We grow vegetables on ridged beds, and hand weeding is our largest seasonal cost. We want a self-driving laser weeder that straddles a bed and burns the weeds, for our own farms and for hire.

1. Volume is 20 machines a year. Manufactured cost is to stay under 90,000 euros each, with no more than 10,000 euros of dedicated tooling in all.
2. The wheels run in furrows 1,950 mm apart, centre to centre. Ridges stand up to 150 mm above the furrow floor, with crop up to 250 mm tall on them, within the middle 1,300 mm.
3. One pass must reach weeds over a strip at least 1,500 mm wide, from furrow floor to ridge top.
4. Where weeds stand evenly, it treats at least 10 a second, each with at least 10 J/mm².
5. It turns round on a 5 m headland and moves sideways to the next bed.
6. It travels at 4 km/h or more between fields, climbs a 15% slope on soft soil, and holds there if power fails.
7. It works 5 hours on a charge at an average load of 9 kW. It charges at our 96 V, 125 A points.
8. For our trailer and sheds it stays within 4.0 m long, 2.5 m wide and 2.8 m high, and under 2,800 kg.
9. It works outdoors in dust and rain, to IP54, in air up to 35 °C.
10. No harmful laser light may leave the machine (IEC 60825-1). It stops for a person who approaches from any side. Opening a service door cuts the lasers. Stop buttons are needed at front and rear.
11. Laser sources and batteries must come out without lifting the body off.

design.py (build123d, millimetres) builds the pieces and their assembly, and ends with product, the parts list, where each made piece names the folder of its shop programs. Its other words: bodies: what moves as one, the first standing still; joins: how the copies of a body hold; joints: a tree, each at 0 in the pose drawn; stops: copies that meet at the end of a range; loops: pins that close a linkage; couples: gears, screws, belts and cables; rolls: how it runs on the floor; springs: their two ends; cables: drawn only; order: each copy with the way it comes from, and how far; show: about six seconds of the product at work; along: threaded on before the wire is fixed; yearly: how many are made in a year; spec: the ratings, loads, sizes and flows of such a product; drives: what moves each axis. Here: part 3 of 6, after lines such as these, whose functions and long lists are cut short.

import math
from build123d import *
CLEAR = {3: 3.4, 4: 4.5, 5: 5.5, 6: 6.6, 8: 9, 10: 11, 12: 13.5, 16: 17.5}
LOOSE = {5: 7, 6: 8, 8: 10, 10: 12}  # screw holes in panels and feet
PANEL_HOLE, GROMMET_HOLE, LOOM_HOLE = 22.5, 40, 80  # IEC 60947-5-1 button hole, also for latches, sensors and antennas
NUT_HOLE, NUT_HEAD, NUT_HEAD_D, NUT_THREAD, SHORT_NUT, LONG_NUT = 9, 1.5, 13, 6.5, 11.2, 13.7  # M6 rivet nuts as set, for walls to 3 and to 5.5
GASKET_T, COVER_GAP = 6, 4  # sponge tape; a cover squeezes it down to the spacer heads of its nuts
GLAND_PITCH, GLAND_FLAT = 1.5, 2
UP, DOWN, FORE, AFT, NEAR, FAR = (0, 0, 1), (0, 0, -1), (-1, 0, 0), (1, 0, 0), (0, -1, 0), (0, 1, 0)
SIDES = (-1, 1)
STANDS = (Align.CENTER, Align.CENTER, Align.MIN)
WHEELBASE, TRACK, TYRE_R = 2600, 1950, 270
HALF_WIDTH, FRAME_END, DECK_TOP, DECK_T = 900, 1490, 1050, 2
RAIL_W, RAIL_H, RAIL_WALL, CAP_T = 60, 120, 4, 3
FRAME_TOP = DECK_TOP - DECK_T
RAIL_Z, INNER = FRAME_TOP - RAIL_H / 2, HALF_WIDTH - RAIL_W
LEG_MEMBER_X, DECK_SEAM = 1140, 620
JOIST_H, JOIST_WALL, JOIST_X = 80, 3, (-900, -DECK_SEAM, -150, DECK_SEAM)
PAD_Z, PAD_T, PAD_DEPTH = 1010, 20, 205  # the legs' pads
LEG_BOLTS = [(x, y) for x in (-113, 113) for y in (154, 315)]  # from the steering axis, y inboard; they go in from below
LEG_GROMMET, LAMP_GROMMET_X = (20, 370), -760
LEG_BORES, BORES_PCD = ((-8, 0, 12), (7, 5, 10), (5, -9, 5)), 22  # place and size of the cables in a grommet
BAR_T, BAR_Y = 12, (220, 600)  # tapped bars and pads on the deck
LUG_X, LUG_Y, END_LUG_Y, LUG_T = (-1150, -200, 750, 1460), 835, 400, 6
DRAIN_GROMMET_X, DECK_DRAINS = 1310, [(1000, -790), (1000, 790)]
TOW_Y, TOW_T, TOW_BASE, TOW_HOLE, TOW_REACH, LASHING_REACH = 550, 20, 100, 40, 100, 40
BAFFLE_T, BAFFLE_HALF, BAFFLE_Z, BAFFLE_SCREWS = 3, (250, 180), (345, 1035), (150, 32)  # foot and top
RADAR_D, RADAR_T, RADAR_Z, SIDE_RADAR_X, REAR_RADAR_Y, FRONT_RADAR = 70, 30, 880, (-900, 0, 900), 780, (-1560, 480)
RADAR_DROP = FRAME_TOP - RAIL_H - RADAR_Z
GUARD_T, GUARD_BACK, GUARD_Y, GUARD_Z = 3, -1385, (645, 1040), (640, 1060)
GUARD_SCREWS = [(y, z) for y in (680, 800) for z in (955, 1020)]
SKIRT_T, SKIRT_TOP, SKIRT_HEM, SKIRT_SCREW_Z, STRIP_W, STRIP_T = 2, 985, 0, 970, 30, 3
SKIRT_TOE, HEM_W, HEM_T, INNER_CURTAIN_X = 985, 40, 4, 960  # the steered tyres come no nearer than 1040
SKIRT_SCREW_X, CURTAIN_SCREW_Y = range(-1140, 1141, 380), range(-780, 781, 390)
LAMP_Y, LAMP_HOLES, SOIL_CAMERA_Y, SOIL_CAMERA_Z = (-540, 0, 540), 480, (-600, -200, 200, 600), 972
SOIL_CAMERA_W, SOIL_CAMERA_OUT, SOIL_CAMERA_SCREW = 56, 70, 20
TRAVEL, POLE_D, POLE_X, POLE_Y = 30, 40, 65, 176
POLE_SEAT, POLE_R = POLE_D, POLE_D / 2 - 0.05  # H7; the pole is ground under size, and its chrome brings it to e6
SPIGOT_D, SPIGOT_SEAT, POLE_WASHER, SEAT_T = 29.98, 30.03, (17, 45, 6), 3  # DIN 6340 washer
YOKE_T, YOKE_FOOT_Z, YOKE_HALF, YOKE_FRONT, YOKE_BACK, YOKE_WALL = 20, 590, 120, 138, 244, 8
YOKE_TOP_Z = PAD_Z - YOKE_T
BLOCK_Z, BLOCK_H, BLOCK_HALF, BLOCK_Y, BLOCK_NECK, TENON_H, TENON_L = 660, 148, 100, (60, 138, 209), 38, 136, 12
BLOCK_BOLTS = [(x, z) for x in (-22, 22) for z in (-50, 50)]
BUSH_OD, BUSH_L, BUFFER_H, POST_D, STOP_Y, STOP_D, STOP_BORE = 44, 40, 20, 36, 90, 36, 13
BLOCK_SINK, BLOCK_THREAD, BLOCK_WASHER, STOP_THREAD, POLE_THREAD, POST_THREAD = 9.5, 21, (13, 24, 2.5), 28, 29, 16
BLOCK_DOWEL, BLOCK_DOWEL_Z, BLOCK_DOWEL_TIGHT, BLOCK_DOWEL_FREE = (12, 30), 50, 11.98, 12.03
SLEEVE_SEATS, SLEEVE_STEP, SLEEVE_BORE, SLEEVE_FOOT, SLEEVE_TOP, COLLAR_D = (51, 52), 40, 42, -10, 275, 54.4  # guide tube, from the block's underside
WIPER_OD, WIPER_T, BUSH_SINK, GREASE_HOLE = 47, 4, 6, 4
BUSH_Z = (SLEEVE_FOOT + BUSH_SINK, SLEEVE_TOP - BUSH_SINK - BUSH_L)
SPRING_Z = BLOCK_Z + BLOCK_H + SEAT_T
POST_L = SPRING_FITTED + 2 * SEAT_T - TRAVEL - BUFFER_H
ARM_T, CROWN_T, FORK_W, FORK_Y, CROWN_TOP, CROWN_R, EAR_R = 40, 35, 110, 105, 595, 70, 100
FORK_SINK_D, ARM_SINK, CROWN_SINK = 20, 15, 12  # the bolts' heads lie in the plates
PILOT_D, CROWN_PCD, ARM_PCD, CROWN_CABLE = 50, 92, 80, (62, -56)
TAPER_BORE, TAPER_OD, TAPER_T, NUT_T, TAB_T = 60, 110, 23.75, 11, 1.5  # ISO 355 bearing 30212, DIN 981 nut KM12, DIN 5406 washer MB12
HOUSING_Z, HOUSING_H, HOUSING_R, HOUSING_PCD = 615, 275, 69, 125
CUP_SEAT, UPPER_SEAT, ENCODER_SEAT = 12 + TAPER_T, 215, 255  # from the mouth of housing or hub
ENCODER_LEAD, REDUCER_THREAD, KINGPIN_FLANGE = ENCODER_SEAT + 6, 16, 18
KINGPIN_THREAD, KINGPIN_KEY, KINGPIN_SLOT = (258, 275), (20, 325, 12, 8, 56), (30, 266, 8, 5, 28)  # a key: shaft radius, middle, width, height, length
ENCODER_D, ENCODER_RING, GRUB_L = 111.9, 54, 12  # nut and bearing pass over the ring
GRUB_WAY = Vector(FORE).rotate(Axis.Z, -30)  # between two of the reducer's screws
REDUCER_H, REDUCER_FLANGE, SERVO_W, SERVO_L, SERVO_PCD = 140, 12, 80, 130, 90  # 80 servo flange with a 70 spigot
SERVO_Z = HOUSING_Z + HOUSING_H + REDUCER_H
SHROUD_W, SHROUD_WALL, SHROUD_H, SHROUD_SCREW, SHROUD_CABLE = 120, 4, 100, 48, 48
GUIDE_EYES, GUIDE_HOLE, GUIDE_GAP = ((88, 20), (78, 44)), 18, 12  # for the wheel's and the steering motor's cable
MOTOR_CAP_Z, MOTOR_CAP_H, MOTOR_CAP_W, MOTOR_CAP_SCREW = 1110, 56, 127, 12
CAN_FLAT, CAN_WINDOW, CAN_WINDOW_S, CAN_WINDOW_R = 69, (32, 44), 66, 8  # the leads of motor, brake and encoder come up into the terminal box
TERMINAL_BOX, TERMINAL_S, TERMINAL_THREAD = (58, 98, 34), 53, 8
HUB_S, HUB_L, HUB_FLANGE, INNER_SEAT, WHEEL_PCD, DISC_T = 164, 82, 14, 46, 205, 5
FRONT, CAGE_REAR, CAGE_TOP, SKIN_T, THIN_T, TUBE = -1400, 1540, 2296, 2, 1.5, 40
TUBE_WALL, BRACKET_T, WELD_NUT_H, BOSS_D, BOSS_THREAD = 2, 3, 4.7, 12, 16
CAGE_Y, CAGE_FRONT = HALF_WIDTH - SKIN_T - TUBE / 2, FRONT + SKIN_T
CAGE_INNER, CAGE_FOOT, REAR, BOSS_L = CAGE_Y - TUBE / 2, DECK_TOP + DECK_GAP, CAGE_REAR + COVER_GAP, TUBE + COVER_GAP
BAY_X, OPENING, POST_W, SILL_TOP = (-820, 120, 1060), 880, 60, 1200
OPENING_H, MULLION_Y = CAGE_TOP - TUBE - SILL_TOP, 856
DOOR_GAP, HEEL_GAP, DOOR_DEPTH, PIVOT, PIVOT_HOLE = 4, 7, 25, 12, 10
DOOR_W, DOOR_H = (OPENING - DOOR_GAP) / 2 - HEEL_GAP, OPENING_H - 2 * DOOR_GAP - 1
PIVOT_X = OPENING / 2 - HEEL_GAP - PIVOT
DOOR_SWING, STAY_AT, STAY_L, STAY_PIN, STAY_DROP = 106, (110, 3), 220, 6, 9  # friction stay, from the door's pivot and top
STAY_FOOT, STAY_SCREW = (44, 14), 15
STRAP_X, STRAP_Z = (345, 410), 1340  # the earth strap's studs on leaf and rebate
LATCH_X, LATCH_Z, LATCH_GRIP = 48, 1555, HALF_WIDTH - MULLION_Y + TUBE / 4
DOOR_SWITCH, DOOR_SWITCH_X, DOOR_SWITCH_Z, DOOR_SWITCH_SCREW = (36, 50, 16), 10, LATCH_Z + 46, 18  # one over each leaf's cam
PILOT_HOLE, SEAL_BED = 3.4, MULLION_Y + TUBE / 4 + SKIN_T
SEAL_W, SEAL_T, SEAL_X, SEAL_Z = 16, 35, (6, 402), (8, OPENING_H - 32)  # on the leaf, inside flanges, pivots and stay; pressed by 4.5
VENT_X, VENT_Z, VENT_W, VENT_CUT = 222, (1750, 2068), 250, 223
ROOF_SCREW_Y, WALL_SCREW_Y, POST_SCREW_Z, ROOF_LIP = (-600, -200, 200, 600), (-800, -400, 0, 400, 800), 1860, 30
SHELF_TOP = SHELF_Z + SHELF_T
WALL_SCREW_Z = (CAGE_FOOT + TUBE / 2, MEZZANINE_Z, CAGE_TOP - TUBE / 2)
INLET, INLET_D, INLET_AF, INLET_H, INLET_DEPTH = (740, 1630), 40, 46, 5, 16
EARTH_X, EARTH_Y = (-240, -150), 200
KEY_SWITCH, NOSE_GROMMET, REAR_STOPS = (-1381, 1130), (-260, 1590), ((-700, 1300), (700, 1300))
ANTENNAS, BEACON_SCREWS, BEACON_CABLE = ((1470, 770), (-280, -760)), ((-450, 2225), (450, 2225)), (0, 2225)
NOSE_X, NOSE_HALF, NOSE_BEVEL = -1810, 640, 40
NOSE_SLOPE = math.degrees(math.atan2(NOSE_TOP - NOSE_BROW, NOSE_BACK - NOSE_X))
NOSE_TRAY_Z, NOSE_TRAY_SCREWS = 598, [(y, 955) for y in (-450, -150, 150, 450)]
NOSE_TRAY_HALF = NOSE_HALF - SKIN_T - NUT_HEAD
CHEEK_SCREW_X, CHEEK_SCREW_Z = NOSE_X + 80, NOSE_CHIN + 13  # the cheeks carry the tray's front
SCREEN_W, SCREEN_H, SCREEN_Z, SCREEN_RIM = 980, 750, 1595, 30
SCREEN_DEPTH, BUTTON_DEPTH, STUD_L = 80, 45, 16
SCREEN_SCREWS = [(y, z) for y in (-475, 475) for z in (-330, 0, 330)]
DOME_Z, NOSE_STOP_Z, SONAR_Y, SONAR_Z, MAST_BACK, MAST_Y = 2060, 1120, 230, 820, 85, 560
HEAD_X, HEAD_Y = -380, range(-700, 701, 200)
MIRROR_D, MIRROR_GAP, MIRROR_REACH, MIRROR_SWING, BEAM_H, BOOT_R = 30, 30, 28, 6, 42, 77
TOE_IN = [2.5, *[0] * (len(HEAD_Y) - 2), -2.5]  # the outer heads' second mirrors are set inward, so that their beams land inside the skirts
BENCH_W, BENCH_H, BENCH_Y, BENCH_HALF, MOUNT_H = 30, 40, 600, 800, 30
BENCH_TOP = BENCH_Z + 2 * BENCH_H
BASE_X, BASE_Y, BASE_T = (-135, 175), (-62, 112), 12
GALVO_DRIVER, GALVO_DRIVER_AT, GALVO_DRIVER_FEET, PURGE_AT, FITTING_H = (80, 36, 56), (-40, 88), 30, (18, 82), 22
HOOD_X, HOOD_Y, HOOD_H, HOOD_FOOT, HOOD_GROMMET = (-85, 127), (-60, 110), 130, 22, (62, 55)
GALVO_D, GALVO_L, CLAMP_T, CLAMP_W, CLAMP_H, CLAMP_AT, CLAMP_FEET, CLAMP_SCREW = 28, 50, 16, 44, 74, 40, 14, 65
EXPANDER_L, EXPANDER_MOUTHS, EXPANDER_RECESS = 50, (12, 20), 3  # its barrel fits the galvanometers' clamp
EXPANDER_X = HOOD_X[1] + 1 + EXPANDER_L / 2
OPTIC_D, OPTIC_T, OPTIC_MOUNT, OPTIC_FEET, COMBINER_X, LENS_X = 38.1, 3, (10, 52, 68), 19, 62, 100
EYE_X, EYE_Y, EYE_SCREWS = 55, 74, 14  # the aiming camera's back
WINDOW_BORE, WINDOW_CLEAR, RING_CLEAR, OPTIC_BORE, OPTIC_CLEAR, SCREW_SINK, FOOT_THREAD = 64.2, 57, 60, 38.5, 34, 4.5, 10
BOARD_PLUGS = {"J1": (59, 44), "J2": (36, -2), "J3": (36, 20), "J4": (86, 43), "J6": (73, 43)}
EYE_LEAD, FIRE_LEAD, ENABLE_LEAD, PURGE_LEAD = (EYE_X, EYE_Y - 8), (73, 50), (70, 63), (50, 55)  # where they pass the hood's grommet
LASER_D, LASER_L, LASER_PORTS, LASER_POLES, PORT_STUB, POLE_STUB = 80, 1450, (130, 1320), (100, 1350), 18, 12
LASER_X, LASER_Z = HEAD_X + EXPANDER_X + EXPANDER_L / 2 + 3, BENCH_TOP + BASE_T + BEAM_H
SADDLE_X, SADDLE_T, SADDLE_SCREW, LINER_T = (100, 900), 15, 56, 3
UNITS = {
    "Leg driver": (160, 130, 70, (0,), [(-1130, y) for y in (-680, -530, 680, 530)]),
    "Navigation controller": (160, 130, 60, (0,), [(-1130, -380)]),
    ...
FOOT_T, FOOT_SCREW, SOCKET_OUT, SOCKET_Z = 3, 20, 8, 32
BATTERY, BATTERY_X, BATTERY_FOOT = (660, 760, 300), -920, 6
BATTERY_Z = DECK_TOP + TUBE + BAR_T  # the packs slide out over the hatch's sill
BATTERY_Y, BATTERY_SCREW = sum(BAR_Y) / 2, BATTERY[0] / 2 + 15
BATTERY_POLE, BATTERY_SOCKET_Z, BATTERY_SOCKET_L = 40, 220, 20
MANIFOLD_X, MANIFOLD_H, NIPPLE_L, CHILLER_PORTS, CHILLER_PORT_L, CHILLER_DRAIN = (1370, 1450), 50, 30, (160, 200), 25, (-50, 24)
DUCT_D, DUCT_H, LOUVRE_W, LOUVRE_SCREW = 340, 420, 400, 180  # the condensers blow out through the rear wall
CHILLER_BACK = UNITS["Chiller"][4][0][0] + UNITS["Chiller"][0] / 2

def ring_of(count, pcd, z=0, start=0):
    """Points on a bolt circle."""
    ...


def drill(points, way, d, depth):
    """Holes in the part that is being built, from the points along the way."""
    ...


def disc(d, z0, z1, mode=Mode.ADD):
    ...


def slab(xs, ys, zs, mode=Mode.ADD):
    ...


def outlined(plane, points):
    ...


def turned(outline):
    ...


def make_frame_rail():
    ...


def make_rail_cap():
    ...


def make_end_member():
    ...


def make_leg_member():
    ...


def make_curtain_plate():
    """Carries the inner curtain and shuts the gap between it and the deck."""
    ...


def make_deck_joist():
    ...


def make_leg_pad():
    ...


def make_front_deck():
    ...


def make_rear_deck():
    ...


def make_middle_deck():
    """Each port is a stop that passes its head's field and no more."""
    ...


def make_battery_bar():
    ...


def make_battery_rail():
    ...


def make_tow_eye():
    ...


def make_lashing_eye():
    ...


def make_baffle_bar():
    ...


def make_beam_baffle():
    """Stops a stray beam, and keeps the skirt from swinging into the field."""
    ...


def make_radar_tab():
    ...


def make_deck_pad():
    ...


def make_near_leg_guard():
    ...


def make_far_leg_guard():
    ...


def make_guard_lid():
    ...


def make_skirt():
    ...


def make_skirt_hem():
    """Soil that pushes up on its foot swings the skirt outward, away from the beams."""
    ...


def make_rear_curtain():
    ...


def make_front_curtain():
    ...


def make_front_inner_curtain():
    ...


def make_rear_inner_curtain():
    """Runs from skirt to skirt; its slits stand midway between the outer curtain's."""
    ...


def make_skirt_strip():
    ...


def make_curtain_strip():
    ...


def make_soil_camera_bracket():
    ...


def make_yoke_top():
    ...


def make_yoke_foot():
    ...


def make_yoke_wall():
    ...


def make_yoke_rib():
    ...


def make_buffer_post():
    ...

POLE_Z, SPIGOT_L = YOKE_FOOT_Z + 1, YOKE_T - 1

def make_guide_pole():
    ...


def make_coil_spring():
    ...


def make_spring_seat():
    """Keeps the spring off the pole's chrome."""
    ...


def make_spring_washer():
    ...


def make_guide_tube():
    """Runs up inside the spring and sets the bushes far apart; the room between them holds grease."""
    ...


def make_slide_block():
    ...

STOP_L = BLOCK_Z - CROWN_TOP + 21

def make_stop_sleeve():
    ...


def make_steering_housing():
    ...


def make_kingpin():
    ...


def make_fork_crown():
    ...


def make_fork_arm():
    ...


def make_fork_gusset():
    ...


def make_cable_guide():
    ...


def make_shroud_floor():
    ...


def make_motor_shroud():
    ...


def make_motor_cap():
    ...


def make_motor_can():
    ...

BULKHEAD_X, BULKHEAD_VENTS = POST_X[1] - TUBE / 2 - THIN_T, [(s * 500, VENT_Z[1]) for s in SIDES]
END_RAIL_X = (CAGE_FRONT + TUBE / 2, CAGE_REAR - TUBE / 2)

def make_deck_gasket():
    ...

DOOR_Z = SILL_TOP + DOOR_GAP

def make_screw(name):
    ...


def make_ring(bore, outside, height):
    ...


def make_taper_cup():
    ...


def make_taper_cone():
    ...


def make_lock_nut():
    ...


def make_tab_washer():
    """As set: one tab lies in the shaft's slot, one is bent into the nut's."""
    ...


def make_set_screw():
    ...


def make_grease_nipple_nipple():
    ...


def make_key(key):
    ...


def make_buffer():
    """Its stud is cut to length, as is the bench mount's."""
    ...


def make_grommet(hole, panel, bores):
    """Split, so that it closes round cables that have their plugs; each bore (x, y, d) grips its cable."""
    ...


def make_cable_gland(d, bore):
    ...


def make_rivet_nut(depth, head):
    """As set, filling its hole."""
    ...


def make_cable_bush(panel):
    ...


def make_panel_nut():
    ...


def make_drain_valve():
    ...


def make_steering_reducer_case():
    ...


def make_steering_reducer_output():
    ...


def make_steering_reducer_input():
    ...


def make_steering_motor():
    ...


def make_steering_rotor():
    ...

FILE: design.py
# ---- Bought optics

def make_laser_tube():
    r = LASER_D / 2
    with BuildPart() as tube:
        revolve(turned([(0, 0), (18, 0, 2), (18, 70), (r, 70, 12), (r, LASER_L - 70, 12), (18, LASER_L - 70), (18, LASER_L, 2), (0, LASER_L)]), Axis.Z)
        with Locations(*[Plane((0, 0, z), z_dir=FAR).location for z in LASER_PORTS]):
            Cylinder(5, r + 18, align=STANDS)
        with Locations(*[Plane((0, 0, z), z_dir=FAR).location for z in LASER_POLES]):
            Cylinder(4, r + 12, align=STANDS)
    return tube.part


def make_beam_expander():
    with BuildPart() as barrel:
        Cylinder(GALVO_D / 2, EXPANDER_L)
        chamfer(barrel.edges().filter_by(GeomType.CIRCLE), 1)
        for end, mouth in zip(SIDES, EXPANDER_MOUTHS):
            drill([(0, 0, end * EXPANDER_L / 2)], (0, 0, -end), mouth, EXPANDER_RECESS)
    return barrel.part


def make_tube_liner():
    bore, seat, half = LASER_D / 2 - 0.3, LASER_D / 2 + LINER_T, SADDLE_T / 2
    lip = [(bore, half + 2), (seat + 2, half + 2), (seat + 2, half), (seat, half)]
    with BuildPart() as liner:
        revolve(turned(lip + [(r, -z) for r, z in lip[::-1]]), Axis.Z)
    return liner.part


def make_tube_strap():
    r = LASER_D / 2 + LINER_T
    with BuildPart() as strap:
        with BuildSketch(Plane.YZ):
            Circle(r + 2)
            Rectangle(2 * SADDLE_SCREW + 14, 4)
            Circle(r, mode=Mode.SUBTRACT)
            Rectangle(200, 100, align=(Align.CENTER, Align.MAX), mode=Mode.SUBTRACT)
        extrude(amount=SADDLE_T / 2, both=True)
        drill([(0, s * SADDLE_SCREW, 0) for s in SIDES], UP, CLEAR[6], 2)
    return strap.part


def make_galvanometer():
    with BuildPart() as case:
        revolve(turned([(3.03, 0), (GALVO_D / 2, 0, 1), (GALVO_D / 2, GALVO_L, 1), (0, GALVO_L), (0, 40.05), (6.5, 40.05), (6.5, 5.95), (3.03, 5.95)]), Axis.Z)
    return case.part


def make_galvo_rotor():
    with BuildPart() as rotor:
        disc(6, -12, 6)
        disc(12, 6, 40)
        slab((-5, 3), (-5, 5), (-12, -6))
        slab((-5, -3), (-5, 5), (-MIRROR_REACH - 5, -8))
    return rotor.part


def make_scan_mirror():
    """The coated face lies on the rotor's axis and looks along +x."""
    with BuildPart() as glass:
        with Locations(Plane((0, 0, -MIRROR_REACH), z_dir=FORE).location):
            Cylinder(MIRROR_D / 2, 3, align=STANDS)
    return glass.part


def make_aiming_camera():
    with BuildPart() as camera:
        with BuildSketch():
            RectangleRounded(40, 40, 4)
        extrude(amount=16)
        disc(18, 16, 38)
        disc(22, 38, 44)
        drill([(s * EYE_SCREWS, 0, 0) for s in SIDES], UP, 4, 9)
    return camera.part


def make_galvo_driver():
    length, width, height = GALVO_DRIVER
    with BuildPart() as driver:
        Box(length, width, height, align=STANDS)  # the scanner's base is its heat sink
        drill([(s * GALVO_DRIVER_FEET, 0, 0) for s in SIDES], UP, 4, FOOT_THREAD)
    return driver.part


def bellows(radius, fold, length, count, wall):
    folds = [(radius + fold * (k % 2), length * k / count) for k in range(count + 1)]
    with BuildPart() as boot:
        revolve(turned(folds + [(r + wall, z) for r, z in folds[::-1]]), Axis.Z)
    return boot.part


def make_beam_boot():
    return bellows(BOOT_R, -7, BENCH_TOP - DECK_TOP, 7, 3)  # as the scanner's base presses it


def make_soil_camera():
    with BuildPart() as camera:
        with BuildSketch():
            RectangleRounded(SOIL_CAMERA_W, SOIL_CAMERA_W, 6)
        extrude(amount=-60)
        disc(46, -115, -60)  # sealed tube over a C-mount lens
        disc(38, -115, -110, Mode.SUBTRACT)
        drill([(0, s * SOIL_CAMERA_SCREW, 0) for s in SIDES], DOWN, 4, 9)
    return camera.part


def make_lamp_bar():
    with BuildPart() as lamp:
        slab((-22, 22), (15 - LAMP_HOLES / 2, LAMP_HOLES / 2 - 15), (-36, 0))
        chamfer(lamp.edges().filter_by(Axis.Y).group_by(Axis.Z)[0], 8)
        slab((-15, 15), (-10 - LAMP_HOLES / 2, LAMP_HOLES / 2 + 10), (-FOOT_T, 0))
        drill([(0, s * LAMP_HOLES / 2, 0) for s in SIDES], DOWN, LOOSE[6], FOOT_T)
    return lamp.part


# ---- Bought fittings. Those with a stud stand on their panel's outer face, z = 0.

def stud():
    disc(22, -STUD_L, 0)


def make_latch_case():
    with BuildPart() as case:
        stud()
        slab((-10, 10), (-12, 12), (-STUD_L, 0), Mode.INTERSECT)
        with BuildSketch():
            with Locations((0, -30)):
                RectangleRounded(30, 100, 8)
        extrude(amount=5)
        Hole(6.05)
    return case.part


def make_latch_handle():
    with BuildPart() as handle:
        with BuildSketch(Plane.XY.offset(5.05)):
            with Locations((0, -30)):
                SlotOverall(84, 20, rotation=90)
        extrude(amount=9)
        chamfer(handle.edges().group_by(Axis.Z)[-1], 2)
        slab((-1, 1), (-4, 4), (9, 15), Mode.SUBTRACT)  # keyhole
        disc(12, -LATCH_GRIP, 6)
        slab((-4, 4), (-4, 4), (-LATCH_GRIP - 8, -LATCH_GRIP))
    return handle.part


def make_latch_cam():
    ridge = [(-17, -8), (17, -8), (17, -6), (4, 0), (-4, 0), (-17, -6)]  # its sloping flanks and tip draw the door onto its seal
    with BuildPart() as cam:
        extrude(outlined(Plane((-11, 0, -LATCH_GRIP), FAR, AFT), ridge), 56)
        extrude(outlined(Plane((0, 0, -LATCH_GRIP), AFT, NEAR), [(37, 0), (45, -4), (45, 0)]), 17, both=True, mode=Mode.SUBTRACT)
        slab((-4, 4), (-4, 4), (-LATCH_GRIP - 8, -LATCH_GRIP), Mode.SUBTRACT)
    return cam.part


def make_vent_grille():
    body = VENT_CUT - 0.4
    with BuildPart() as grille:
        with BuildSketch():
            RectangleRounded(VENT_W, VENT_W, 6)
        extrude(amount=8)
        slab((-body / 2, body / 2), (-body / 2, body / 2), (-24, 0))
        slab((-109, 109), (-109, 109), (-24, -2), Mode.SUBTRACT)
        with BuildSketch(Plane.YZ):
            with GridLocations(40, 0, 5, 1):
                Polygon((-6, -2), (20, -2), (6, 8), (-20, 8), align=None)  # louvres shed the rain
        extrude(amount=105, both=True, mode=Mode.SUBTRACT)
        for s in SIDES:  # snap barbs
            extrude(outlined(Plane.XZ, [(s * body / 2, -THIN_T), (s * (body / 2 + 0.8), -THIN_T), (s * body / 2, -8)]), 20, both=True)
    return grille.part


def make_filter_mat():
    with BuildPart() as mat:
        slab((-109, 109), (-109, 109), (-14, -2))
    return mat.part


def make_vent_fan():
    with BuildPart() as fan:
        slab((-111, 111), (-111, 111), (-27, -24))
        disc(180, -78, -24)
        disc(172, -78, -24, Mode.SUBTRACT)
        disc(70, -78, -34)
        with Locations((0, 0, -76)):
            Box(176, 8, 4)
            Box(8, 176, 4)
        with BuildSketch(Plane.XY.offset(-78)):
            for r in (76, 66, 56, 46):  # finger guard
                Circle(r + 1)
                Circle(r - 1, mode=Mode.SUBTRACT)
        extrude(amount=2)
        with Locations((0, 0, -52)), PolarLocations(56, 5):
            Box(52, 40, 2, rotation=(35, 0, 0))
    return fan.part


def make_chiller_duct():
    return bellows(DUCT_D / 2 + 2, 12, REAR - CHILLER_BACK, 10, 2)  # as the rear wall presses it on the chiller


def make_exhaust_louvre():
    inner = DUCT_D / 2
    with BuildPart() as louvre:
        with BuildSketch():
            RectangleRounded(LOUVRE_W, LOUVRE_W, 6)
        extrude(amount=FOOT_T)
        Box(DUCT_D + 4, DUCT_D + 4, 30, align=STANDS)
        Box(DUCT_D, DUCT_D, 30, align=STANDS, mode=Mode.SUBTRACT)
        with BuildSketch(Plane.YZ):
            with GridLocations(41, 0, 8, 1):
                Polygon((17, 2), (20, 2), (-17, 30), (-20, 30), align=None)  # flaps, as the air lifts them
        extrude(amount=inner, both=True)
        with GridLocations(2 * LOUVRE_SCREW, 2 * LOUVRE_SCREW, 2, 2):
            Hole(LOOSE[5] / 2)
    return louvre.part


def make_door_seal():
    width, height = SEAL_X[1] - SEAL_X[0], SEAL_Z[1] - SEAL_Z[0]
    with BuildPart() as seal:
        with BuildSketch():
            Rectangle(width, height)
            Rectangle(width - 2 * SEAL_W, height - 2 * SEAL_W, mode=Mode.SUBTRACT)
        extrude(amount=SEAL_T)  # without its chambers
    return seal.part


STAY_BACK = HALF_WIDTH - PIVOT - SEAL_BED - STAY_AT[1]
STAY_SCREWS = [(s * STAY_SCREW, STAY_BACK, -STAY_FOOT[1] / 2) for s in SIDES]


def make_stay_foot():
    width, height = STAY_FOOT
    with BuildPart() as foot:
        slab((-width / 2, width / 2), (5, STAY_BACK), (-height, 0))
        disc(22, -height, 0)
        disc(8, -4, 0, Mode.SUBTRACT)
        disc(16, -height, -4, Mode.SUBTRACT)
        drill(STAY_SCREWS, NEAR, 5, FOOT_THREAD)
    return foot.part


def make_stay_arm():
    with BuildPart() as arm:
        with BuildSketch():
            SlotCenterPoint((STAY_L / 2, 0), (0, 0), 16)
        extrude(amount=4)
        disc(7.95, -4, 0)
        disc(15.9, -12, -4)  # its friction discs and their springs
        with Locations((STAY_L, 0)):
            Cylinder(STAY_PIN / 2, STAY_DROP + 2.5, align=STANDS)
    return arm.part


def make_door_switch():
    """About its screws; it lies on either face, and senses downward."""
    width, height, depth = DOOR_SWITCH
    with BuildPart() as switch:
        slab((-8, width - 8), (-height / 2, height / 2), (-depth / 2, depth / 2))
        with Locations(Plane((width - 16, -height / 2, 0), z_dir=NEAR).location):
            Cylinder(7, 2, align=STANDS)
        with GridLocations(0, 2 * DOOR_SWITCH_SCREW, 1, 2):
            Hole(CLEAR[4] / 2)
    return switch.part


def make_inlet_nut():
    with BuildPart() as nut:
        with BuildSketch():
            RegularPolygon(INLET_AF / 2, 6, major_radius=False)
        extrude(amount=INLET_H)
        with Locations((0, 0, INLET_H / 2)):
            Cone(0.48 * INLET_AF + 1.73 * INLET_H, 0.48 * INLET_AF, INLET_H, mode=Mode.INTERSECT)  # the corners' bevel, 30 degrees
            Cylinder(INLET_D / 2, INLET_H, mode=Mode.SUBTRACT)  # thread, at its major diameter
    return nut.part


def make_charging_inlet():
    with BuildPart() as inlet:
        disc(INLET_D, -INLET_DEPTH, 0)
        disc(56, 0, 4)
        disc(50, 4, 24)  # with its cap on
        chamfer(inlet.edges().sort_by(Axis.Z)[-1], 2)
    return inlet.part


def make_stop_button():
    with BuildPart() as button:
        stud()
        disc(20, -BUTTON_DEPTH, 0)
        disc(44, 0, 2)
        disc(29, 0, 14)
    return button.part


def make_stop_head():
    with BuildPart() as head:
        disc(22, 14, 22)
        disc(40, 22, 36)
        fillet(head.edges().sort_by(Axis.Z)[-1], 7)
    return head.part


def make_key_switch():
    with BuildPart() as switch:
        stud()
        disc(30, 0, 10)
        chamfer(switch.edges().sort_by(Axis.Z)[-1], 2)
        slab((-1, 1), (-5, 5), (2, 10), Mode.SUBTRACT)
    return switch.part


def make_sonar():
    with BuildPart() as sensor:
        stud()
        disc(40, 0, 22)
        disc(30, 20, 22, Mode.SUBTRACT)
    return sensor.part


def make_safety_radar():
    with BuildPart() as radar:
        stud()
        disc(RADAR_D, 0, RADAR_T)
        chamfer(radar.edges().sort_by(Axis.Z)[-1], 2)
    return radar.part


def make_depth_camera():
    with BuildPart() as camera:
        stud()
        with BuildSketch():
            SlotOverall(130, 40)
        extrude(amount=32)
        drill([(x, 0, 32) for x in (-42, 0, 42)], DOWN, 16, 2)
    return camera.part


def make_dome_camera():
    with BuildPart() as camera:
        stud()
        disc(110, 0, 60)
        fillet(camera.edges().sort_by(Axis.Z)[-1], 24)
    return camera.part


def make_dome_lens():
    with BuildPart() as lens:
        with Locations((0, 0, 50)):
            Sphere(30)
        disc(80, 0, 60, Mode.SUBTRACT)
    return lens.part


def make_radio_mast():
    with BuildPart() as mast:
        with Locations(Pos(0, 0, 8) * Rot(0, NOSE_SLOPE, 0)):
            Cylinder(16, 210, align=STANDS)
        fillet(mast.edges().sort_by(Axis.Z)[-1], 10)
        disc(50, 0, 14)
        stud()
    return mast.part


def make_satellite_antenna():
    with BuildPart() as antenna:
        with BuildSketch(Plane.XZ):
            with BuildLine():
                Polyline((0, 92), (0, 0), (28, 0), (28, 6), (16, 10), (16, 38), (75, 56), (75, 66))
                RadiusArc((75, 66), (0, 92), -130)
            make_face()
        revolve(axis=Axis.Z)
        stud()
    return antenna.part


def make_display_case():
    with BuildPart() as case:
        with BuildSketch():
            RectangleRounded(SCREEN_W, SCREEN_H, 12)
        extrude(amount=6)
        with BuildSketch():
            Rectangle(SCREEN_W - 2 * SCREEN_RIM - 4, SCREEN_H - 2 * SCREEN_RIM - 4)
        extrude(amount=-SCREEN_DEPTH)
        drill([(y, z, 0) for y, z in SCREEN_SCREWS], UP, LOOSE[5], 6)
    return case.part


def make_display_face():
    with BuildPart() as face:
        with BuildSketch(Plane.XY.offset(6)):
            RectangleRounded(SCREEN_W - 3 * SCREEN_RIM, SCREEN_H - 3 * SCREEN_RIM, 6)
        extrude(amount=2)
    return face.part


def make_laser_warning():
    with BuildPart() as label:
        Box(148, 105, 0.3, align=STANDS)
    return label.part


def make_warning_bar():
    """From the rear wall at the height of its screws."""
    with BuildPart() as bar:
        slab((10, 58), (-560, 560), (45, 92))
        fillet(bar.edges().filter_by(Axis.Y), 10)
        slab((0, FOOT_T), (-480, 480), (-15, 25))
        slab((0, 40), (-480, 480), (22, 25))
        slab((25, 40), (-480, 480), (22, 50))
        drill([(0, y, 0) for y, _ in BEACON_SCREWS], AFT, LOOSE[5], FOOT_T)
        with Locations(Plane((0, 0, 0), z_dir=FORE).location):
            Cylinder(LOOSE[6] / 2 - 0.1, 3 * SKIN_T, align=STANDS)  # sealing sleeve of its lead
    return bar.part


# ---- Bought electrics

def make_battery():
    length, width, height = BATTERY
    with BuildPart() as pack:
        with BuildSketch():
            RectangleRounded(length, width, 15)
        extrude(amount=height)
        Box(length + 60, width - 120, BATTERY_FOOT, align=STANDS)
        with Locations((0, 0, height)), GridLocations(0, 140, 1, 5):
            Box(length - 100, 60, 8, mode=Mode.SUBTRACT)
        with Locations(*[Plane((-length / 2, y, BATTERY_SOCKET_Z), z_dir=FORE).location for y in (-BATTERY_POLE, 0, BATTERY_POLE)]):
            Cylinder(15, BATTERY_SOCKET_L, align=STANDS)  # plus, data and minus sockets
        for y in BAR_Y:  # pull eyes
            slab((-length / 2 - 45, 0), (1.4 * (y - BATTERY_Y) - 4, 1.4 * (y - BATTERY_Y) + 4), (40, 90))
        drill([(-length / 2 - 22, -width / 2, 65)], FAR, 25, width)
        drill([(s * BATTERY_SCREW, y - BATTERY_Y, 0) for s in SIDES for y in BAR_Y], UP, LOOSE[10], BATTERY_FOOT)
    return pack.part

def make_unit(name):
    """A cased unit with a foot and a strip of keyed sockets at each end."""
    length, width, height, across, _ = UNITS[name]
    with BuildPart() as unit:
        Box(length, width, height, align=STANDS)
        Box(length + 2 * FOOT_SCREW + 20, width - 10, FOOT_T, align=STANDS)
        with Locations((0, 0, SOCKET_Z)):
            Box(length + 2 * SOCKET_OUT, width - 10, 44)
        drill([(s * (length / 2 + FOOT_SCREW), y, 0) for s in SIDES for y in across], UP, LOOSE[6], FOOT_T)
        if name in ("Leg driver", "Converter", "Vision computer", "Inverter"):
            with Locations((0, 0, height)), GridLocations(0, width / 8, 1, 7):
                Box(length, width / 12, 30, mode=Mode.SUBTRACT)  # cooling fins
        if name == "Inverter":
            drill([(length / 2, s * width / 4, 0.6 * height) for s in SIDES], FORE, 120, 5)  # its own guarded fans
        elif name == "Contactor":
            disc(62, height, height + 35)
        elif name == "Laser supply":
            disc(90, height - 5, height, Mode.SUBTRACT)  # fan
        elif name == "Purge blower":
            disc(230, height, height + 80)
            disc(140, height, height + 260)  # filter
        elif name == "Chiller":
            with Locations(Plane((length / 2, 0, DUCT_H), z_dir=AFT).location):  # condenser fan in its collar
                Cylinder(DUCT_D / 2, 40)
                Cylinder(DUCT_D / 2 - 2, 60, mode=Mode.SUBTRACT)
                Cylinder(50, 60)
            with Locations(Plane((length / 2, *CHILLER_DRAIN), z_dir=AFT).location):  # drain of its pan and overflow
                Cylinder(5, CHILLER_PORT_L, align=STANDS)
            with Locations(*[(0, s * width / 2, z) for s in SIDES for z in range(180, 560, 60)]):
                Box(length - 120, 16, 36, mode=Mode.SUBTRACT)
            with Locations(*[Plane((length / 2, 0, z), z_dir=AFT).location for z in CHILLER_PORTS]):
                Cylinder(8, CHILLER_PORT_L, align=STANDS)
    return unit.part


# ---- Places

def within(*levels):
    """Every place of each level in every place of the level before it."""
    places = [Location()]
    for level in levels:
        places = [a * b for a in places for b in ([level] if isinstance(level, Location) else level)]
    return places


def copies(piece, *levels):
    return [place * piece for place in within(*levels)]


def facing(way, points, x_dir=None):
    return [Plane(p, x_dir=x_dir, z_dir=way).location for p in points]


def screws(name, places, way, points):
    """Screws that go in along the way."""
    return copies(make_screw(SCREWS[name]), places, facing(-Vector(way), points))


def handed(places):
    """The right leaves' places are turned about."""
    return [place * Rot(0, 0, 90 - 90 * hand) for place, (hand, _) in zip(places, LEAVES)]


def lift(z):
    return Pos(0, 0, z)


HERE, FLIP = Location(), Rot(180, 0, 0)
CORNERS = {"front left": (-1, -1), "rear left": (1, -1), "front right": (-1, 1), "rear right": (1, 1)}
LEGS = [Pos(e * WHEELBASE / 2, s * TRACK / 2) * Rot(0, 0, 90 + 90 * s) for e, s in CORNERS.values()]
AXLES = within(LEGS, Pos(0, -FORK_Y, TYRE_R) * Rot(-90, 0, 0))
POLES = within(LEGS, [Pos(s * POLE_X, POLE_Y) for s in SIDES])
ENDS = [HERE, Rot(0, 0, 180)]
LEG_GROMMETS = [Plane((e * (WHEELBASE / 2 + LEG_GROMMET[0]), s * (TRACK / 2 - LEG_GROMMET[1]), DECK_TOP if e == s else FRAME_TOP),
                      (-e, 0, 0), (0, 0, e * s)).location for e, s in CORNERS.values()]
SIX_BORES, DRAIN_BORES = ring_of(6, BORES_PCD, 6), ring_of(3, BORES_PCD, 10, -120)
HOOD_BORES = [(x - HOOD_GROMMET[0], y - HOOD_GROMMET[1], d)
              for (x, y), d in ((BOARD_PLUGS["J1"], 6), (EYE_LEAD, 5), (FIRE_LEAD, 4), (ENABLE_LEAD, 4), (PURGE_LEAD, 8))]
CROWN_GROMMETS = [Pos(e * (WHEELBASE / 2 - CROWN_CABLE[0]), s * (TRACK / 2 - CROWN_CABLE[1]), CROWN_TOP) for e, s in CORNERS.values()]
HOUSING_TOP, BLOCK_MID, HUB_END = HOUSING_Z + HOUSING_H, BLOCK_Z + BLOCK_H / 2, HUB_S + HUB_L
GUIDE_GROMMETS = [Pos(e * (WHEELBASE / 2 - u), s * (TRACK / 2 - v), HOUSING_TOP + REDUCER_FLANGE + BRACKET_T)
                  for e, s in CORNERS.values() for u, v in GUIDE_EYES]
KINGPIN_BEARINGS = within(LEGS, [lift(HOUSING_Z + CUP_SEAT) * FLIP, lift(HOUSING_Z + UPPER_SEAT)])
HUB_BEARINGS = within(AXLES, [lift(HUB_S + CUP_SEAT) * FLIP, lift(HUB_S + INNER_SEAT)])
BLOCK_SEATS = within(LEGS, facing(FAR, [(x, BLOCK_Y[2] - BLOCK_SINK, BLOCK_MID + z) for x, z in BLOCK_BOLTS]))
TERMINAL_TOP = CAN_FLAT + TERMINAL_BOX[2]
HEADS = [Pos(HEAD_X, y - MIRROR_GAP, BENCH_TOP + BASE_T) for y in HEAD_Y]
FIRST_GALVO, SECOND_GALVO = lift(BEAM_H + MIRROR_REACH) * Rot(0, 0, 45), *facing(FORE, [(-MIRROR_REACH, MIRROR_GAP, BEAM_H)], (0, -1, -1))
GALVOS = [head * galvo for head, toe in zip(HEADS, TOE_IN) for galvo in (FIRST_GALVO, SECOND_GALVO * Rot(0, 0, -toe))]
BAFFLES = [Plane((HEAD_X, s * INNER, RAIL_Z), (s, 0, 0), (0, -s, 0)).location for s in SIDES]
CLAMPS = within(HEADS, [*facing(FAR, [(0, -BEAM_H, BEAM_H + CLAMP_AT)], DOWN), Pos(-CLAMP_AT, MIRROR_GAP)])
EXPANDER_CLAMPS = within(HEADS, Pos(EXPANDER_X, 0))
OPTIC_SEAT = facing(AFT, [(OPTIC_MOUNT[0] / 2 - OPTIC_T, 0, BEAM_H)])
WINDOWS = within(HEADS, Pos(0, MIRROR_GAP, -BASE_T))
SADDLES = [Pos(x, y - MIRROR_GAP, LASER_Z) for y in HEAD_Y for x in SADDLE_X]
SIDE_LUGS = [(x, s * LUG_Y) for s in SIDES for x in LUG_X]
END_LUGS = [(x - e * (CAGE_Y - LUG_Y), s * END_LUG_Y) for x, e in zip(END_RAIL_X, SIDES) for s in SIDES]
LUGS = SIDE_LUGS + END_LUGS
BENCH_FEET = [(x, s * BENCH_Y) for s in SIDES for x in JOIST_X[2:]]
BAYS = [Pos(x, 0) * Rot(0, 0, 90 + 90 * s) for x in BAY_X for s in SIDES]
LEAVES = [(hand, k) for hand in (1, -1) for k in range(len(BAYS))]
DOORS = [BAYS[k] * Pos(-hand * PIVOT_X, PIVOT - HALF_WIDTH, DOOR_Z) for hand, k in LEAVES]
LATCHES = [BAYS[k] * Pos(-hand * LATCH_X, -HALF_WIDTH, LATCH_Z) * Rot(90, 0, 0) for hand, k in LEAVES]
VENTS = [BAYS[k] * Pos(-hand * VENT_X, -HALF_WIDTH, z) * Rot(90, 0, 0) for hand, k in LEAVES if k > 1 for z in VENT_Z]
VENTS += facing(FORE, [(BULKHEAD_X, y, z) for y, z in BULKHEAD_VENTS], NEAR)
SEAL_BEDS = within(BAYS, Pos(0, -SEAL_BED, SILL_TOP) * Rot(90, 0, 0))
DOOR_SEALS = [BAYS[k] * Plane((-hand * sum(SEAL_X) / 2, THIN_T - HALF_WIDTH, SILL_TOP + sum(SEAL_Z) / 2), AFT, FAR).location for hand, k in LEAVES]
DOOR_SWITCHES = [BAYS[k] * Pos(-hand * DOOR_SWITCH_X, TUBE / 4 - MULLION_Y + DOOR_SWITCH[2] / 2, DOOR_SWITCH_Z) for hand, k in LEAVES]
STAYS = [door * Pos(hand * STAY_AT[0], STAY_AT[1], DOOR_H - STAY_DROP) for door, (hand, _) in zip(DOORS, LEAVES)]
EARTH_STUDS = [*[BAYS[k] * facing(FAR, [(-hand * x, y, STRAP_Z)])[0]
                 for x, y in zip(STRAP_X, (THIN_T - HALF_WIDTH, SKIN_T - SEAL_BED)) for hand, k in LEAVES],
               *[Pos(x, EARTH_Y, z) for x, z in zip(EARTH_X, (SHELF_TOP, DECK_TOP))]]
INLET_SEAT, = facing(FORE, [(FRONT, *INLET)])
SCREEN, DOME, DEPTH_CAMERA = facing(FORE, [(NOSE_X, 0, z) for z in (SCREEN_Z, DOME_Z, SONAR_Z)], NEAR)
SONARS = facing(FORE, [(NOSE_X, s * SONAR_Y, SONAR_Z) for s in SIDES])
KEYS = [facing((0, s, 0), [(KEY_SWITCH[0], s * HALF_WIDTH, KEY_SWITCH[1])], AFT)[0] for s in SIDES]  # one frees the lasers, one the drives
STOPS = [*facing(FORE, [(NOSE_X, 0, NOSE_STOP_Z)]), *facing(AFT, [(REAR + SKIN_T, y, z) for y, z in REAR_STOPS])]
SIDE_RADARS = [Plane((x, s * (HALF_WIDTH + 2 * SKIRT_T - RADAR_T), RADAR_Z), (-s, 0, 0), (0, s, 0)).location for s in SIDES for x in SIDE_RADAR_X]
FRONT_RADARS = facing(FORE, [(FRONT_RADAR[0], s * FRONT_RADAR[1], NOSE_TRAY_Z - RADAR_DROP) for s in SIDES], NEAR)
REAR_RADARS = facing(AFT, [(REAR + 2 * SKIN_T, s * REAR_RADAR_Y, RADAR_Z) for s in SIDES])
ROOF_TOP = CAGE_TOP + COVER_GAP + THIN_T
ANTENNA_FEET = [Pos(x, y, ROOF_TOP) for x, y in ANTENNAS]
# On nose, hatch, rear wall, apron and roof, and over each skirt
LASER_WARNINGS = [*facing(FORE, [(NOSE_X, 300, 1000), (FRONT - COVER_GAP - SKIN_T, 0, 1275)], NEAR),
                  *facing(AFT, [(REAR + SKIN_T, 0, 1300), (REAR + 2 * SKIN_T, 0, 850)], FAR), *facing(UP, [(120, -780, ROOF_TOP)], AFT),
                  *[facing((0, s, 0), [(120, s * HALF_WIDTH, 1122)], AFT)[0] for s in SIDES]]
SOIL_CAMERAS = [Pos(JOIST_X[1] - RAIL_W / 2 - NUT_HEAD, y, SOIL_CAMERA_Z) for y in SOIL_CAMERA_Y]
LAMPS = [Pos(x, y, FRAME_TOP - JOIST_H - NUT_HEAD) for x in JOIST_X[:2] for y in LAMP_Y]
MANIFOLDS = [Pos(x, 0, SHELF_TOP + MANIFOLD_H) for x in MANIFOLD_X]
BRANCHES = [Pos(0, y, -TUBE / 2) * FLIP for y in HEAD_Y]
CURTAIN_X = LEG_MEMBER_X - RAIL_W / 2
# Rows of rivet nuts: the piece that holds the row, the way that the heads face, and the places
RIVET_NUTS = {
    "Frame rivet nut": [
        *[(f"Frame rail-{k + 1}", (0, s, 0), [(x, s * HALF_WIDTH, SKIRT_SCREW_Z) for x in SKIRT_SCREW_X]) for k, s in enumerate(SIDES)],
        *[(f"Leg member-{k + 1}", (-s, 0, 0), [(s * CURTAIN_X, y, SKIRT_SCREW_Z) for y in CURTAIN_SCREW_Y]) for k, s in enumerate(SIDES)],
        ("End member-1", FORE, [(-FRAME_END, y, z) for y, z in [(s * y, z) for s in SIDES for y, z in GUARD_SCREWS] + NOSE_TRAY_SCREWS])],
    "Joist rivet nut": [
        *[(f"Deck joist-{k + 1}", DOWN, [(JOIST_X[k], y + s * LAMP_HOLES / 2, FRAME_TOP - JOIST_H) for y in LAMP_Y for s in SIDES]) for k in (0, 1)],
        ("Deck joist-2", FORE, [(JOIST_X[1] - RAIL_W / 2, y + s * SOIL_CAMERA_SCREW, FRAME_TOP - JOIST_H / 2) for y in SOIL_CAMERA_Y for s in SIDES]),
        *[(f"Curtain plate-{k + 1}", (s, 0, 0), [(s * INNER_CURTAIN_X, y, SKIRT_SCREW_Z) for y in CURTAIN_SCREW_Y]) for k, s in enumerate(SIDES)]],
    "Cage rivet nut": [
        *[(f"End rail-{k + 1}", AFT, [(CAGE_REAR, y, z) for y in WALL_SCREW_Y]) for k, z in enumerate(WALL_SCREW_Z)],
        *[(f"Corner post-{k + 1}", AFT, [(CAGE_REAR, s * CAGE_Y, POST_SCREW_Z)]) for k, s in enumerate(SIDES)],
        *[(f"End rail-{k}", UP, [(x, y, CAGE_TOP) for y in ROOF_SCREW_Y]) for k, x in zip((6, 3), END_RAIL_X)]],
    "Hatch rivet nut": [(f"End rail-{k + 4}", FORE, [(FRONT, y, z) for y in WALL_SCREW_Y]) for k, z in enumerate(WALL_SCREW_Z[:2])],
    "Tray rivet nut": [("Nose tray-1", (0, s, 0), [(CHEEK_SCREW_X, s * NOSE_TRAY_HALF, CHEEK_SCREW_Z)]) for s in SIDES],
}
# The drives' flanges and spigots are put together with flange sealant; bearings and reducers are packed with grease.
# The block, crown and arm bolts are of class 10.9, tightened to 55 kN.
# Every machine screw is set with medium thread lock, which also seals the holes that go through; those through ASA and PC have a nylon patch.
SCREWS = {
    "Pole bolt, thread lock": "ISO4762 M16x30", "Hatch screw, thread lock": "ISO7380 M6x20", "Terminal box screw": "ISO4762 M4x40",
    "Leg bolt": "ISO4762 M16x40", "Block bolt": "ISO4762 M12x160", "Stop bolt": "ISO4762 M12x110", "Crown bolt": "ISO4762 M12x40",
    "Steering reducer screw": "ISO4762 M6x25", "Steering motor screw": "ISO4762 M6x20", "Shroud screw, thread lock": "ISO4762 M4x10",
    "Motor cap screw": "ISO7380 M4x10", "Arm bolt": "ISO4762 M12x45", "Brake screw": "ISO4762 M5x70", "Spindle screw": "ISO4762 M8x25",
    "Hub reducer screw": "ISO4762 M8x25", "Wheel bolt": "ISO4017 M12x20", "Guard screw, thread lock": "ISO7380 M6x20",
    "Skirt screw, thread lock": "ISO7380 M6x20", "Curtain screw, thread lock": "ISO7380 M6x20", "Tray screw, thread lock": "ISO7380 M6x20",
    "Lamp screw, thread lock": "ISO7380 M6x16", "Bracket screw, thread lock": "ISO7380 M6x16", "Soil camera screw, thread lock": "ISO4762 M4x10",
    "Battery bolt, thread lock": "ISO4762 M10x16", "Bench screw": "ISO4762 M8x50", "Beam screw": "ISO4762 M8x55", "Saddle screw": "ISO4762 M6x70",
    "Base screw": "ISO4762 M6x25", "Mount screw": "ISO4762 M4x16", "Wall screw": "ISO4762 M4x16", "Clamp screw": "ISO4762 M4x40",
    "Camera screw, thread lock": "ISO4762 M4x10", "Camera foot screw, thread lock": "ISO4762 M4x10", "Window screw, thread lock": "ISO4762 M4x10",
    "Board screw": "ISO4762 M3x8", "Hood screw, thread lock": "ISO4762 M4x10", "Lug bolt": "ISO4762 M8x16", "Nose screw, thread lock": "ISO7380 M5x12",
    "Display screw, thread lock": "ISO7380 M5x16", "Warning bar screw, nylon patch": "ISO7380 M5x12", "Unit screw, thread lock": "ISO7380 M6x10",
    "Rear screw, thread lock": "ISO7380 M6x20", "Roof screw, thread lock": "ISO7380 M6x16", "Baffle screw": "ISO4762 M8x12",
    "Louvre screw, thread lock": "ISO7380 M5x12", "Stay screw, thread lock": "ISO7380 M5x10", "Cheek screw, thread lock": "ISO7380 M6x16",
    "Inner curtain screw, thread lock": "ISO7380 M6x16",
}


def rivet_nuts(name, depth, head=NUT_HEAD):
    return copies(make_rivet_nut(depth, head), [place for _, way, points in RIVET_NUTS[name] for place in facing(way, points)])


def units(name):
    return copies(make_unit(name), [Pos(x, y, SHELF_TOP) for x, y in UNITS[name][4]])


if __name__ == "__main__":
    assembly = Compound(children=[
        *copies(make_frame_rail(), ENDS, Pos(0, RAIL_W / 2 - HALF_WIDTH, RAIL_Z)),  # Frame rail
        *copies(make_rail_cap(), ENDS, facing(AFT, [(-FRAME_END, s * (INNER + RAIL_W / 2), RAIL_Z) for s in SIDES], UP)),  # Rail cap
        *copies(make_end_member(), ENDS, Pos(RAIL_W / 2 - FRAME_END, 0, RAIL_Z)),  # End member
        *copies(make_leg_member(), ENDS, Pos(-LEG_MEMBER_X, 0, RAIL_Z)),  # Leg member
        *copies(make_curtain_plate(), ENDS, Pos(BRACKET_T / 2 - INNER_CURTAIN_X, 0, RAIL_Z)),  # Curtain plate
        *copies(make_deck_joist(), [Pos(x, 0, FRAME_TOP - JOIST_H / 2) for x in JOIST_X]),  # Deck joist
        *copies(make_leg_pad(), LEGS, lift(PAD_Z)),  # Leg pad
        lift(FRAME_TOP) * make_front_deck(),  # Front deck-1
        lift(FRAME_TOP) * make_rear_deck(),  # Rear deck-1
        lift(FRAME_TOP) * make_middle_deck(),  # Middle deck-1
        *copies(make_battery_rail(), [Pos(BATTERY_X, s * y, DECK_TOP + TUBE / 2) for s in SIDES for y in BAR_Y]),  # Battery rail
        *copies(make_battery_bar(), [Pos(BATTERY_X, s * y, BATTERY_Z - BAR_T / 2) for s in SIDES for y in BAR_Y]),  # Battery bar
        *copies(make_deck_pad(), [Pos(x, y, DECK_TOP + BAR_T / 2) for x, y in LUGS + BENCH_FEET]),  # Deck pad
        *copies(make_tow_eye(), facing(FAR, [(FRAME_END, s * TOW_Y, RAIL_Z) for s in SIDES], AFT)),  # Tow eye
        *copies(make_lashing_eye(), facing(AFT, [(RAIL_W / 2 - FRAME_END, s * TOW_Y, FRAME_TOP - RAIL_H) for s in SIDES], DOWN)),  # Lashing eye
        *copies(make_baffle_bar(), BAFFLES, [Pos(s * BAFFLE_SCREWS[0], 0) for s in SIDES]),  # Baffle bar
        *copies(make_beam_baffle(), BAFFLES, lift(BAR_T)),  # Beam baffle
        *screws("Baffle screw", BAFFLES, DOWN, [(a * BAFFLE_SCREWS[0], b * BAFFLE_SCREWS[1], BAR_T + BAFFLE_T) for a in SIDES for b in SIDES]),  # Baffle screw
        *copies(make_radar_tab(), SIDE_RADARS),  # Radar tab
        *copies(make_radar_tab(), FRONT_RADARS),  # Tray tab
        *copies(make_safety_radar(), SIDE_RADARS + FRONT_RADARS + REAR_RADARS),  # Safety radar
        *copies(make_panel_nut(), within(SIDE_RADARS + FRONT_RADARS, lift(-BRACKET_T)) + within(REAR_RADARS, lift(-SKIN_T))),  # Radar nut
        *rivet_nuts("Frame rivet nut", LONG_NUT),  # Frame rivet nut
        *rivet_nuts("Joist rivet nut", SHORT_NUT),  # Joist rivet nut
        lift(DECK_TOP) * make_deck_gasket(),  # Deck gasket-1
        lift(GUARD_Z[0]) * make_near_leg_guard(),  # Near leg guard-1
        lift(GUARD_Z[0]) * make_far_leg_guard(),  # Far leg guard-1
        *copies(make_guard_lid(), [Pos(-FRAME_END, s * GUARD_Y[0], GUARD_Z[1] + GUARD_T / 2) * Rot(90 - 90 * s, 0, 0) for s in SIDES]),  # Guard lid
        *screws("Guard screw, thread lock", HERE, AFT, [(-FRAME_END - NUT_HEAD - GUARD_T, s * y, z)
                                                        for s in SIDES for y, z in GUARD_SCREWS]),  # Guard screw, thread lock
        *copies(make_skirt(), facing(NEAR, [(0, s * (HALF_WIDTH + SKIRT_T / 2), 0) for s in SIDES], AFT)),  # Skirt
        *copies(make_skirt_hem(), ENDS),  # Skirt hem
        *copies(make_skirt_strip(), ENDS, facing(NEAR, [(0, -HALF_WIDTH - NUT_HEAD - STRIP_T / 2, SKIRT_SCREW_Z)], AFT)),  # Skirt strip
        *screws("Skirt screw, thread lock", ENDS, FAR, [(x, -HALF_WIDTH - NUT_HEAD - STRIP_T, SKIRT_SCREW_Z) for x in SKIRT_SCREW_X]),  # Skirt screw, thread lock
        *copies(make_front_curtain(), facing(AFT, [(SKIRT_T / 2 - CURTAIN_X, 0, 0)], FAR)),  # Front curtain
        *copies(make_rear_curtain(), ENDS[1], facing(AFT, [(SKIRT_T / 2 - CURTAIN_X, 0, 0)], FAR)),  # Rear curtain
        *copies(make_curtain_strip(), ENDS, facing(AFT, [(NUT_HEAD + STRIP_T / 2 - CURTAIN_X, 0, SKIRT_SCREW_Z)], FAR)),  # Curtain strip
        *screws("Curtain screw, thread lock", ENDS, FORE, [(NUT_HEAD + STRIP_T - CURTAIN_X, y, SKIRT_SCREW_Z) for y in CURTAIN_SCREW_Y]),  # Curtain screw, thread lock
        *copies(make_front_inner_curtain(), facing(AFT, [(-INNER_CURTAIN_X - SKIRT_T / 2, 0, 0)], FAR)),  # Front inner curtain
        *copies(make_rear_inner_curtain(), ENDS[1], facing(AFT, [(-INNER_CURTAIN_X - SKIRT_T / 2, 0, 0)], FAR)),  # Rear inner curtain
        *copies(make_curtain_strip(), ENDS, facing(AFT, [(-INNER_CURTAIN_X - NUT_HEAD - STRIP_T / 2, 0, SKIRT_SCREW_Z)], FAR)),  # Inner curtain strip
        *screws("Inner curtain screw, thread lock", ENDS, AFT, [(-INNER_CURTAIN_X - NUT_HEAD - STRIP_T, y, SKIRT_SCREW_Z)
                                                                for y in CURTAIN_SCREW_Y]),  # Inner curtain screw, thread lock
        *copies(make_grommet(GROMMET_HOLE, DECK_T, LEG_BORES), LEG_GROMMETS),  # Deck grommet
        Pos(LAMP_GROMMET_X, 0, DECK_TOP) * make_grommet(GROMMET_HOLE, DECK_T, [(0, 0, 5), *SIX_BORES]),  # Middle grommet-1
        Pos(DRAIN_GROMMET_X, 0, DECK_TOP) * make_grommet(GROMMET_HOLE, DECK_T, DRAIN_BORES),  # Drain grommet-1
        *copies(make_drain_valve(), [Pos(x, y, DECK_TOP) for x, y in DECK_DRAINS]),  # Drain valve
        *copies(make_lamp_bar(), LAMPS),  # Lamp bar
        *screws("Lamp screw, thread lock", LAMPS, UP, [(0, s * LAMP_HOLES / 2, -FOOT_T) for s in SIDES]),  # Lamp screw, thread lock
        *copies(make_soil_camera_bracket(), SOIL_CAMERAS),  # Soil camera bracket
        *copies(make_soil_camera(), SOIL_CAMERAS, Pos(-SOIL_CAMERA_OUT, 0)),  # Soil camera
        *screws("Soil camera screw, thread lock", SOIL_CAMERAS, DOWN, [(-SOIL_CAMERA_OUT, s * SOIL_CAMERA_SCREW, BRACKET_T) for s in SIDES]),  # Soil camera screw, thread lock
        *screws("Bracket screw, thread lock", SOIL_CAMERAS, AFT, [(-BRACKET_T, s * SOIL_CAMERA_SCREW, FRAME_TOP - JOIST_H / 2 - SOIL_CAMERA_Z)
                                                                  for s in SIDES]),  # Bracket screw, thread lock

        *copies(make_yoke_top(), LEGS, lift(YOKE_TOP_Z)),  # Yoke top
        *copies(make_yoke_foot(), LEGS, lift(YOKE_FOOT_Z)),  # Yoke foot
        *copies(make_yoke_wall(), LEGS, lift(YOKE_FOOT_Z + YOKE_T)),  # Yoke wall
        *copies(make_yoke_rib(), LEGS, facing(AFT, [(0, YOKE_BACK, YOKE_TOP_Z)], FAR)),  # Yoke rib
        *copies(make_buffer_post(), LEGS, Pos(0, POLE_Y, YOKE_TOP_Z - POST_L)),  # Buffer post
        *copies(make_buffer(), LEGS, [Pos(0, POLE_Y, YOKE_FOOT_Z + YOKE_T), Pos(0, POLE_Y, YOKE_TOP_Z - POST_L) * FLIP]),  # Buffer
        *copies(make_guide_pole(), POLES, lift(POLE_Z)),  # Guide pole
        *copies(make_ring(*POLE_WASHER), POLES, lift(YOKE_FOOT_Z - POLE_WASHER[2])),  # Pole washer
        *screws("Pole bolt, thread lock", POLES, UP, [(0, 0, YOKE_FOOT_Z - POLE_WASHER[2])]),  # Pole bolt, thread lock
        *copies(make_coil_spring(), POLES, lift(SPRING_Z)),  # Coil spring
        *copies(make_spring_seat(), POLES, lift(YOKE_TOP_Z) * FLIP),  # Spring seat
        *copies(make_spring_washer(), POLES, lift(BLOCK_Z + BLOCK_H)),  # Spring washer
        *screws("Leg bolt", LEGS, UP, [(x, y, YOKE_TOP_Z) for x, y in LEG_BOLTS]),  # Leg bolt
        *copies(make_slide_block(), LEGS, lift(BLOCK_MID)),  # Slide block
        *copies(make_guide_tube(), POLES, lift(BLOCK_Z)),  # Guide tube
        *copies(make_ring(POLE_D + 0.06, BUSH_OD, BUSH_L), POLES, [lift(BLOCK_Z + z) for z in BUSH_Z]),  # Guide bush
        *copies(make_ring(2 * POLE_R, WIPER_OD, WIPER_T), POLES, [lift(BLOCK_Z + z) for z in (SLEEVE_FOOT, SLEEVE_TOP - WIPER_T)]),  # Pole wiper
        *copies(make_grease_nipple_nipple(), POLES, facing(NEAR, [(0, BLOCK_Y[1] - POLE_Y, BLOCK_MID)])),  # Grease nipple
        *copies(make_ring(0, *BLOCK_DOWEL), LEGS, facing(FAR, [(0, BLOCK_Y[0] - BLOCK_DOWEL[1] / 2, BLOCK_MID + s * BLOCK_DOWEL_Z)
                                                               for s in SIDES])),  # Block dowel
        *copies(make_ring(*BLOCK_WASHER), BLOCK_SEATS),  # Block washer
        *screws("Block bolt", BLOCK_SEATS, DOWN, [(0, 0, BLOCK_WASHER[2])]),  # Block bolt
        *copies(make_stop_sleeve(), LEGS, Pos(0, STOP_Y, BLOCK_Z - STOP_L)),  # Stop sleeve
        *screws("Stop bolt", LEGS, UP, [(0, STOP_Y, BLOCK_Z - STOP_L)]),  # Stop bolt

        *copies(make_steering_housing(), LEGS, lift(HOUSING_Z)),  # Steering housing
        *copies(make_taper_cup(), KINGPIN_BEARINGS),  # Kingpin bearing outer ring
        *copies(make_taper_cone(), KINGPIN_BEARINGS),  # Kingpin bearing inner ring
        *copies(make_ring(70, TAPER_OD, 10), LEGS, lift(HOUSING_Z)),  # Kingpin seal
        *copies(make_kingpin(), LEGS, lift(CROWN_TOP)),  # Kingpin
        *copies(make_tab_washer(), LEGS, lift(HOUSING_Z + UPPER_SEAT + TAPER_T)),  # Kingpin tab washer
        *copies(make_lock_nut(), LEGS, lift(HOUSING_Z + UPPER_SEAT + TAPER_T + TAB_T)),  # Kingpin nut
        *copies(make_ring(40.1, ENCODER_RING, 10), LEGS, lift(HOUSING_Z + ENCODER_SEAT)),  # Steering encoder ring
        *copies(make_ring(ENCODER_RING + 1, ENCODER_D, 12), LEGS, lift(HOUSING_Z + ENCODER_SEAT)),  # Steering encoder
        *copies(make_set_screw(), LEGS, lift(HOUSING_Z + ENCODER_LEAD), facing(GRUB_WAY, [GRUB_WAY * (ENCODER_D / 2 + GRUB_L)])),  # Encoder set screw
        *copies(make_key(KINGPIN_KEY), LEGS, ENDS, lift(CROWN_TOP)),  # Kingpin key
        *copies(make_steering_reducer_case(), LEGS, lift(HOUSING_TOP)),  # Steering reducer case
        *copies(make_steering_reducer_output(), LEGS, lift(HOUSING_TOP)),  # Steering reducer output
        *copies(make_steering_reducer_input(), LEGS, lift(HOUSING_TOP)),  # Steering reducer input
        *copies(make_cable_guide(), LEGS, lift(HOUSING_TOP + REDUCER_FLANGE)),  # Cable guide
        *copies(make_cable_bush(BRACKET_T), GUIDE_GROMMETS),  # Guide grommet
        *copies(make_cable_bush(CROWN_T), CROWN_GROMMETS),  # Crown grommet
        *copies(make_cable_gland(12, 5), LEGS, facing(FAR, [(0, HOUSING_R - GLAND_FLAT, HOUSING_Z + ENCODER_LEAD)], AFT)),  # Housing gland
        *screws("Steering reducer screw", LEGS, DOWN, ring_of(6, HOUSING_PCD, HOUSING_TOP + REDUCER_FLANGE + BRACKET_T)),  # Steering reducer screw
        *copies(make_steering_motor(), LEGS, lift(SERVO_Z)),  # Steering motor
        *copies(make_steering_rotor(), LEGS, lift(SERVO_Z)),  # Steering rotor
        *screws("Steering motor screw", LEGS, DOWN, ring_of(4, SERVO_PCD, SERVO_Z + 8, 45)),  # Steering motor screw
        *copies(make_shroud_floor(), LEGS, lift(SERVO_Z)),  # Shroud floor
        *copies(make_motor_shroud(), LEGS, lift(SERVO_Z + SHROUD_WALL)),  # Motor shroud
        *screws("Shroud screw, thread lock", LEGS, DOWN, ring_of(2, 2 * SHROUD_SCREW, SERVO_Z + SHROUD_WALL)),  # Shroud screw, thread lock
        *copies(make_motor_cap(), LEGS, lift(MOTOR_CAP_Z)),  # Motor cap
        *screws("Motor cap screw", within(LEGS, ENDS), AFT, [(-MOTOR_CAP_W / 2, 0, MOTOR_CAP_Z + MOTOR_CAP_SCREW)]),  # Motor cap screw
        *copies(make_fork_crown(), LEGS, lift(CROWN_TOP - CROWN_T)),  # Fork crown
        *copies(make_fork_arm(), AXLES, lift(-ARM_T)),  # Fork arm
        *copies(make_fork_gusset(), LEGS, facing(AFT, [(0, -FORK_Y, CROWN_TOP - CROWN_T)], FAR)),  # Fork gusset
        *screws("Crown bolt", LEGS, UP, ring_of(6, CROWN_PCD, CROWN_TOP - CROWN_T + CROWN_SINK)),  # Crown bolt

        *copies(make_motor_can(), AXLES),  # Motor can
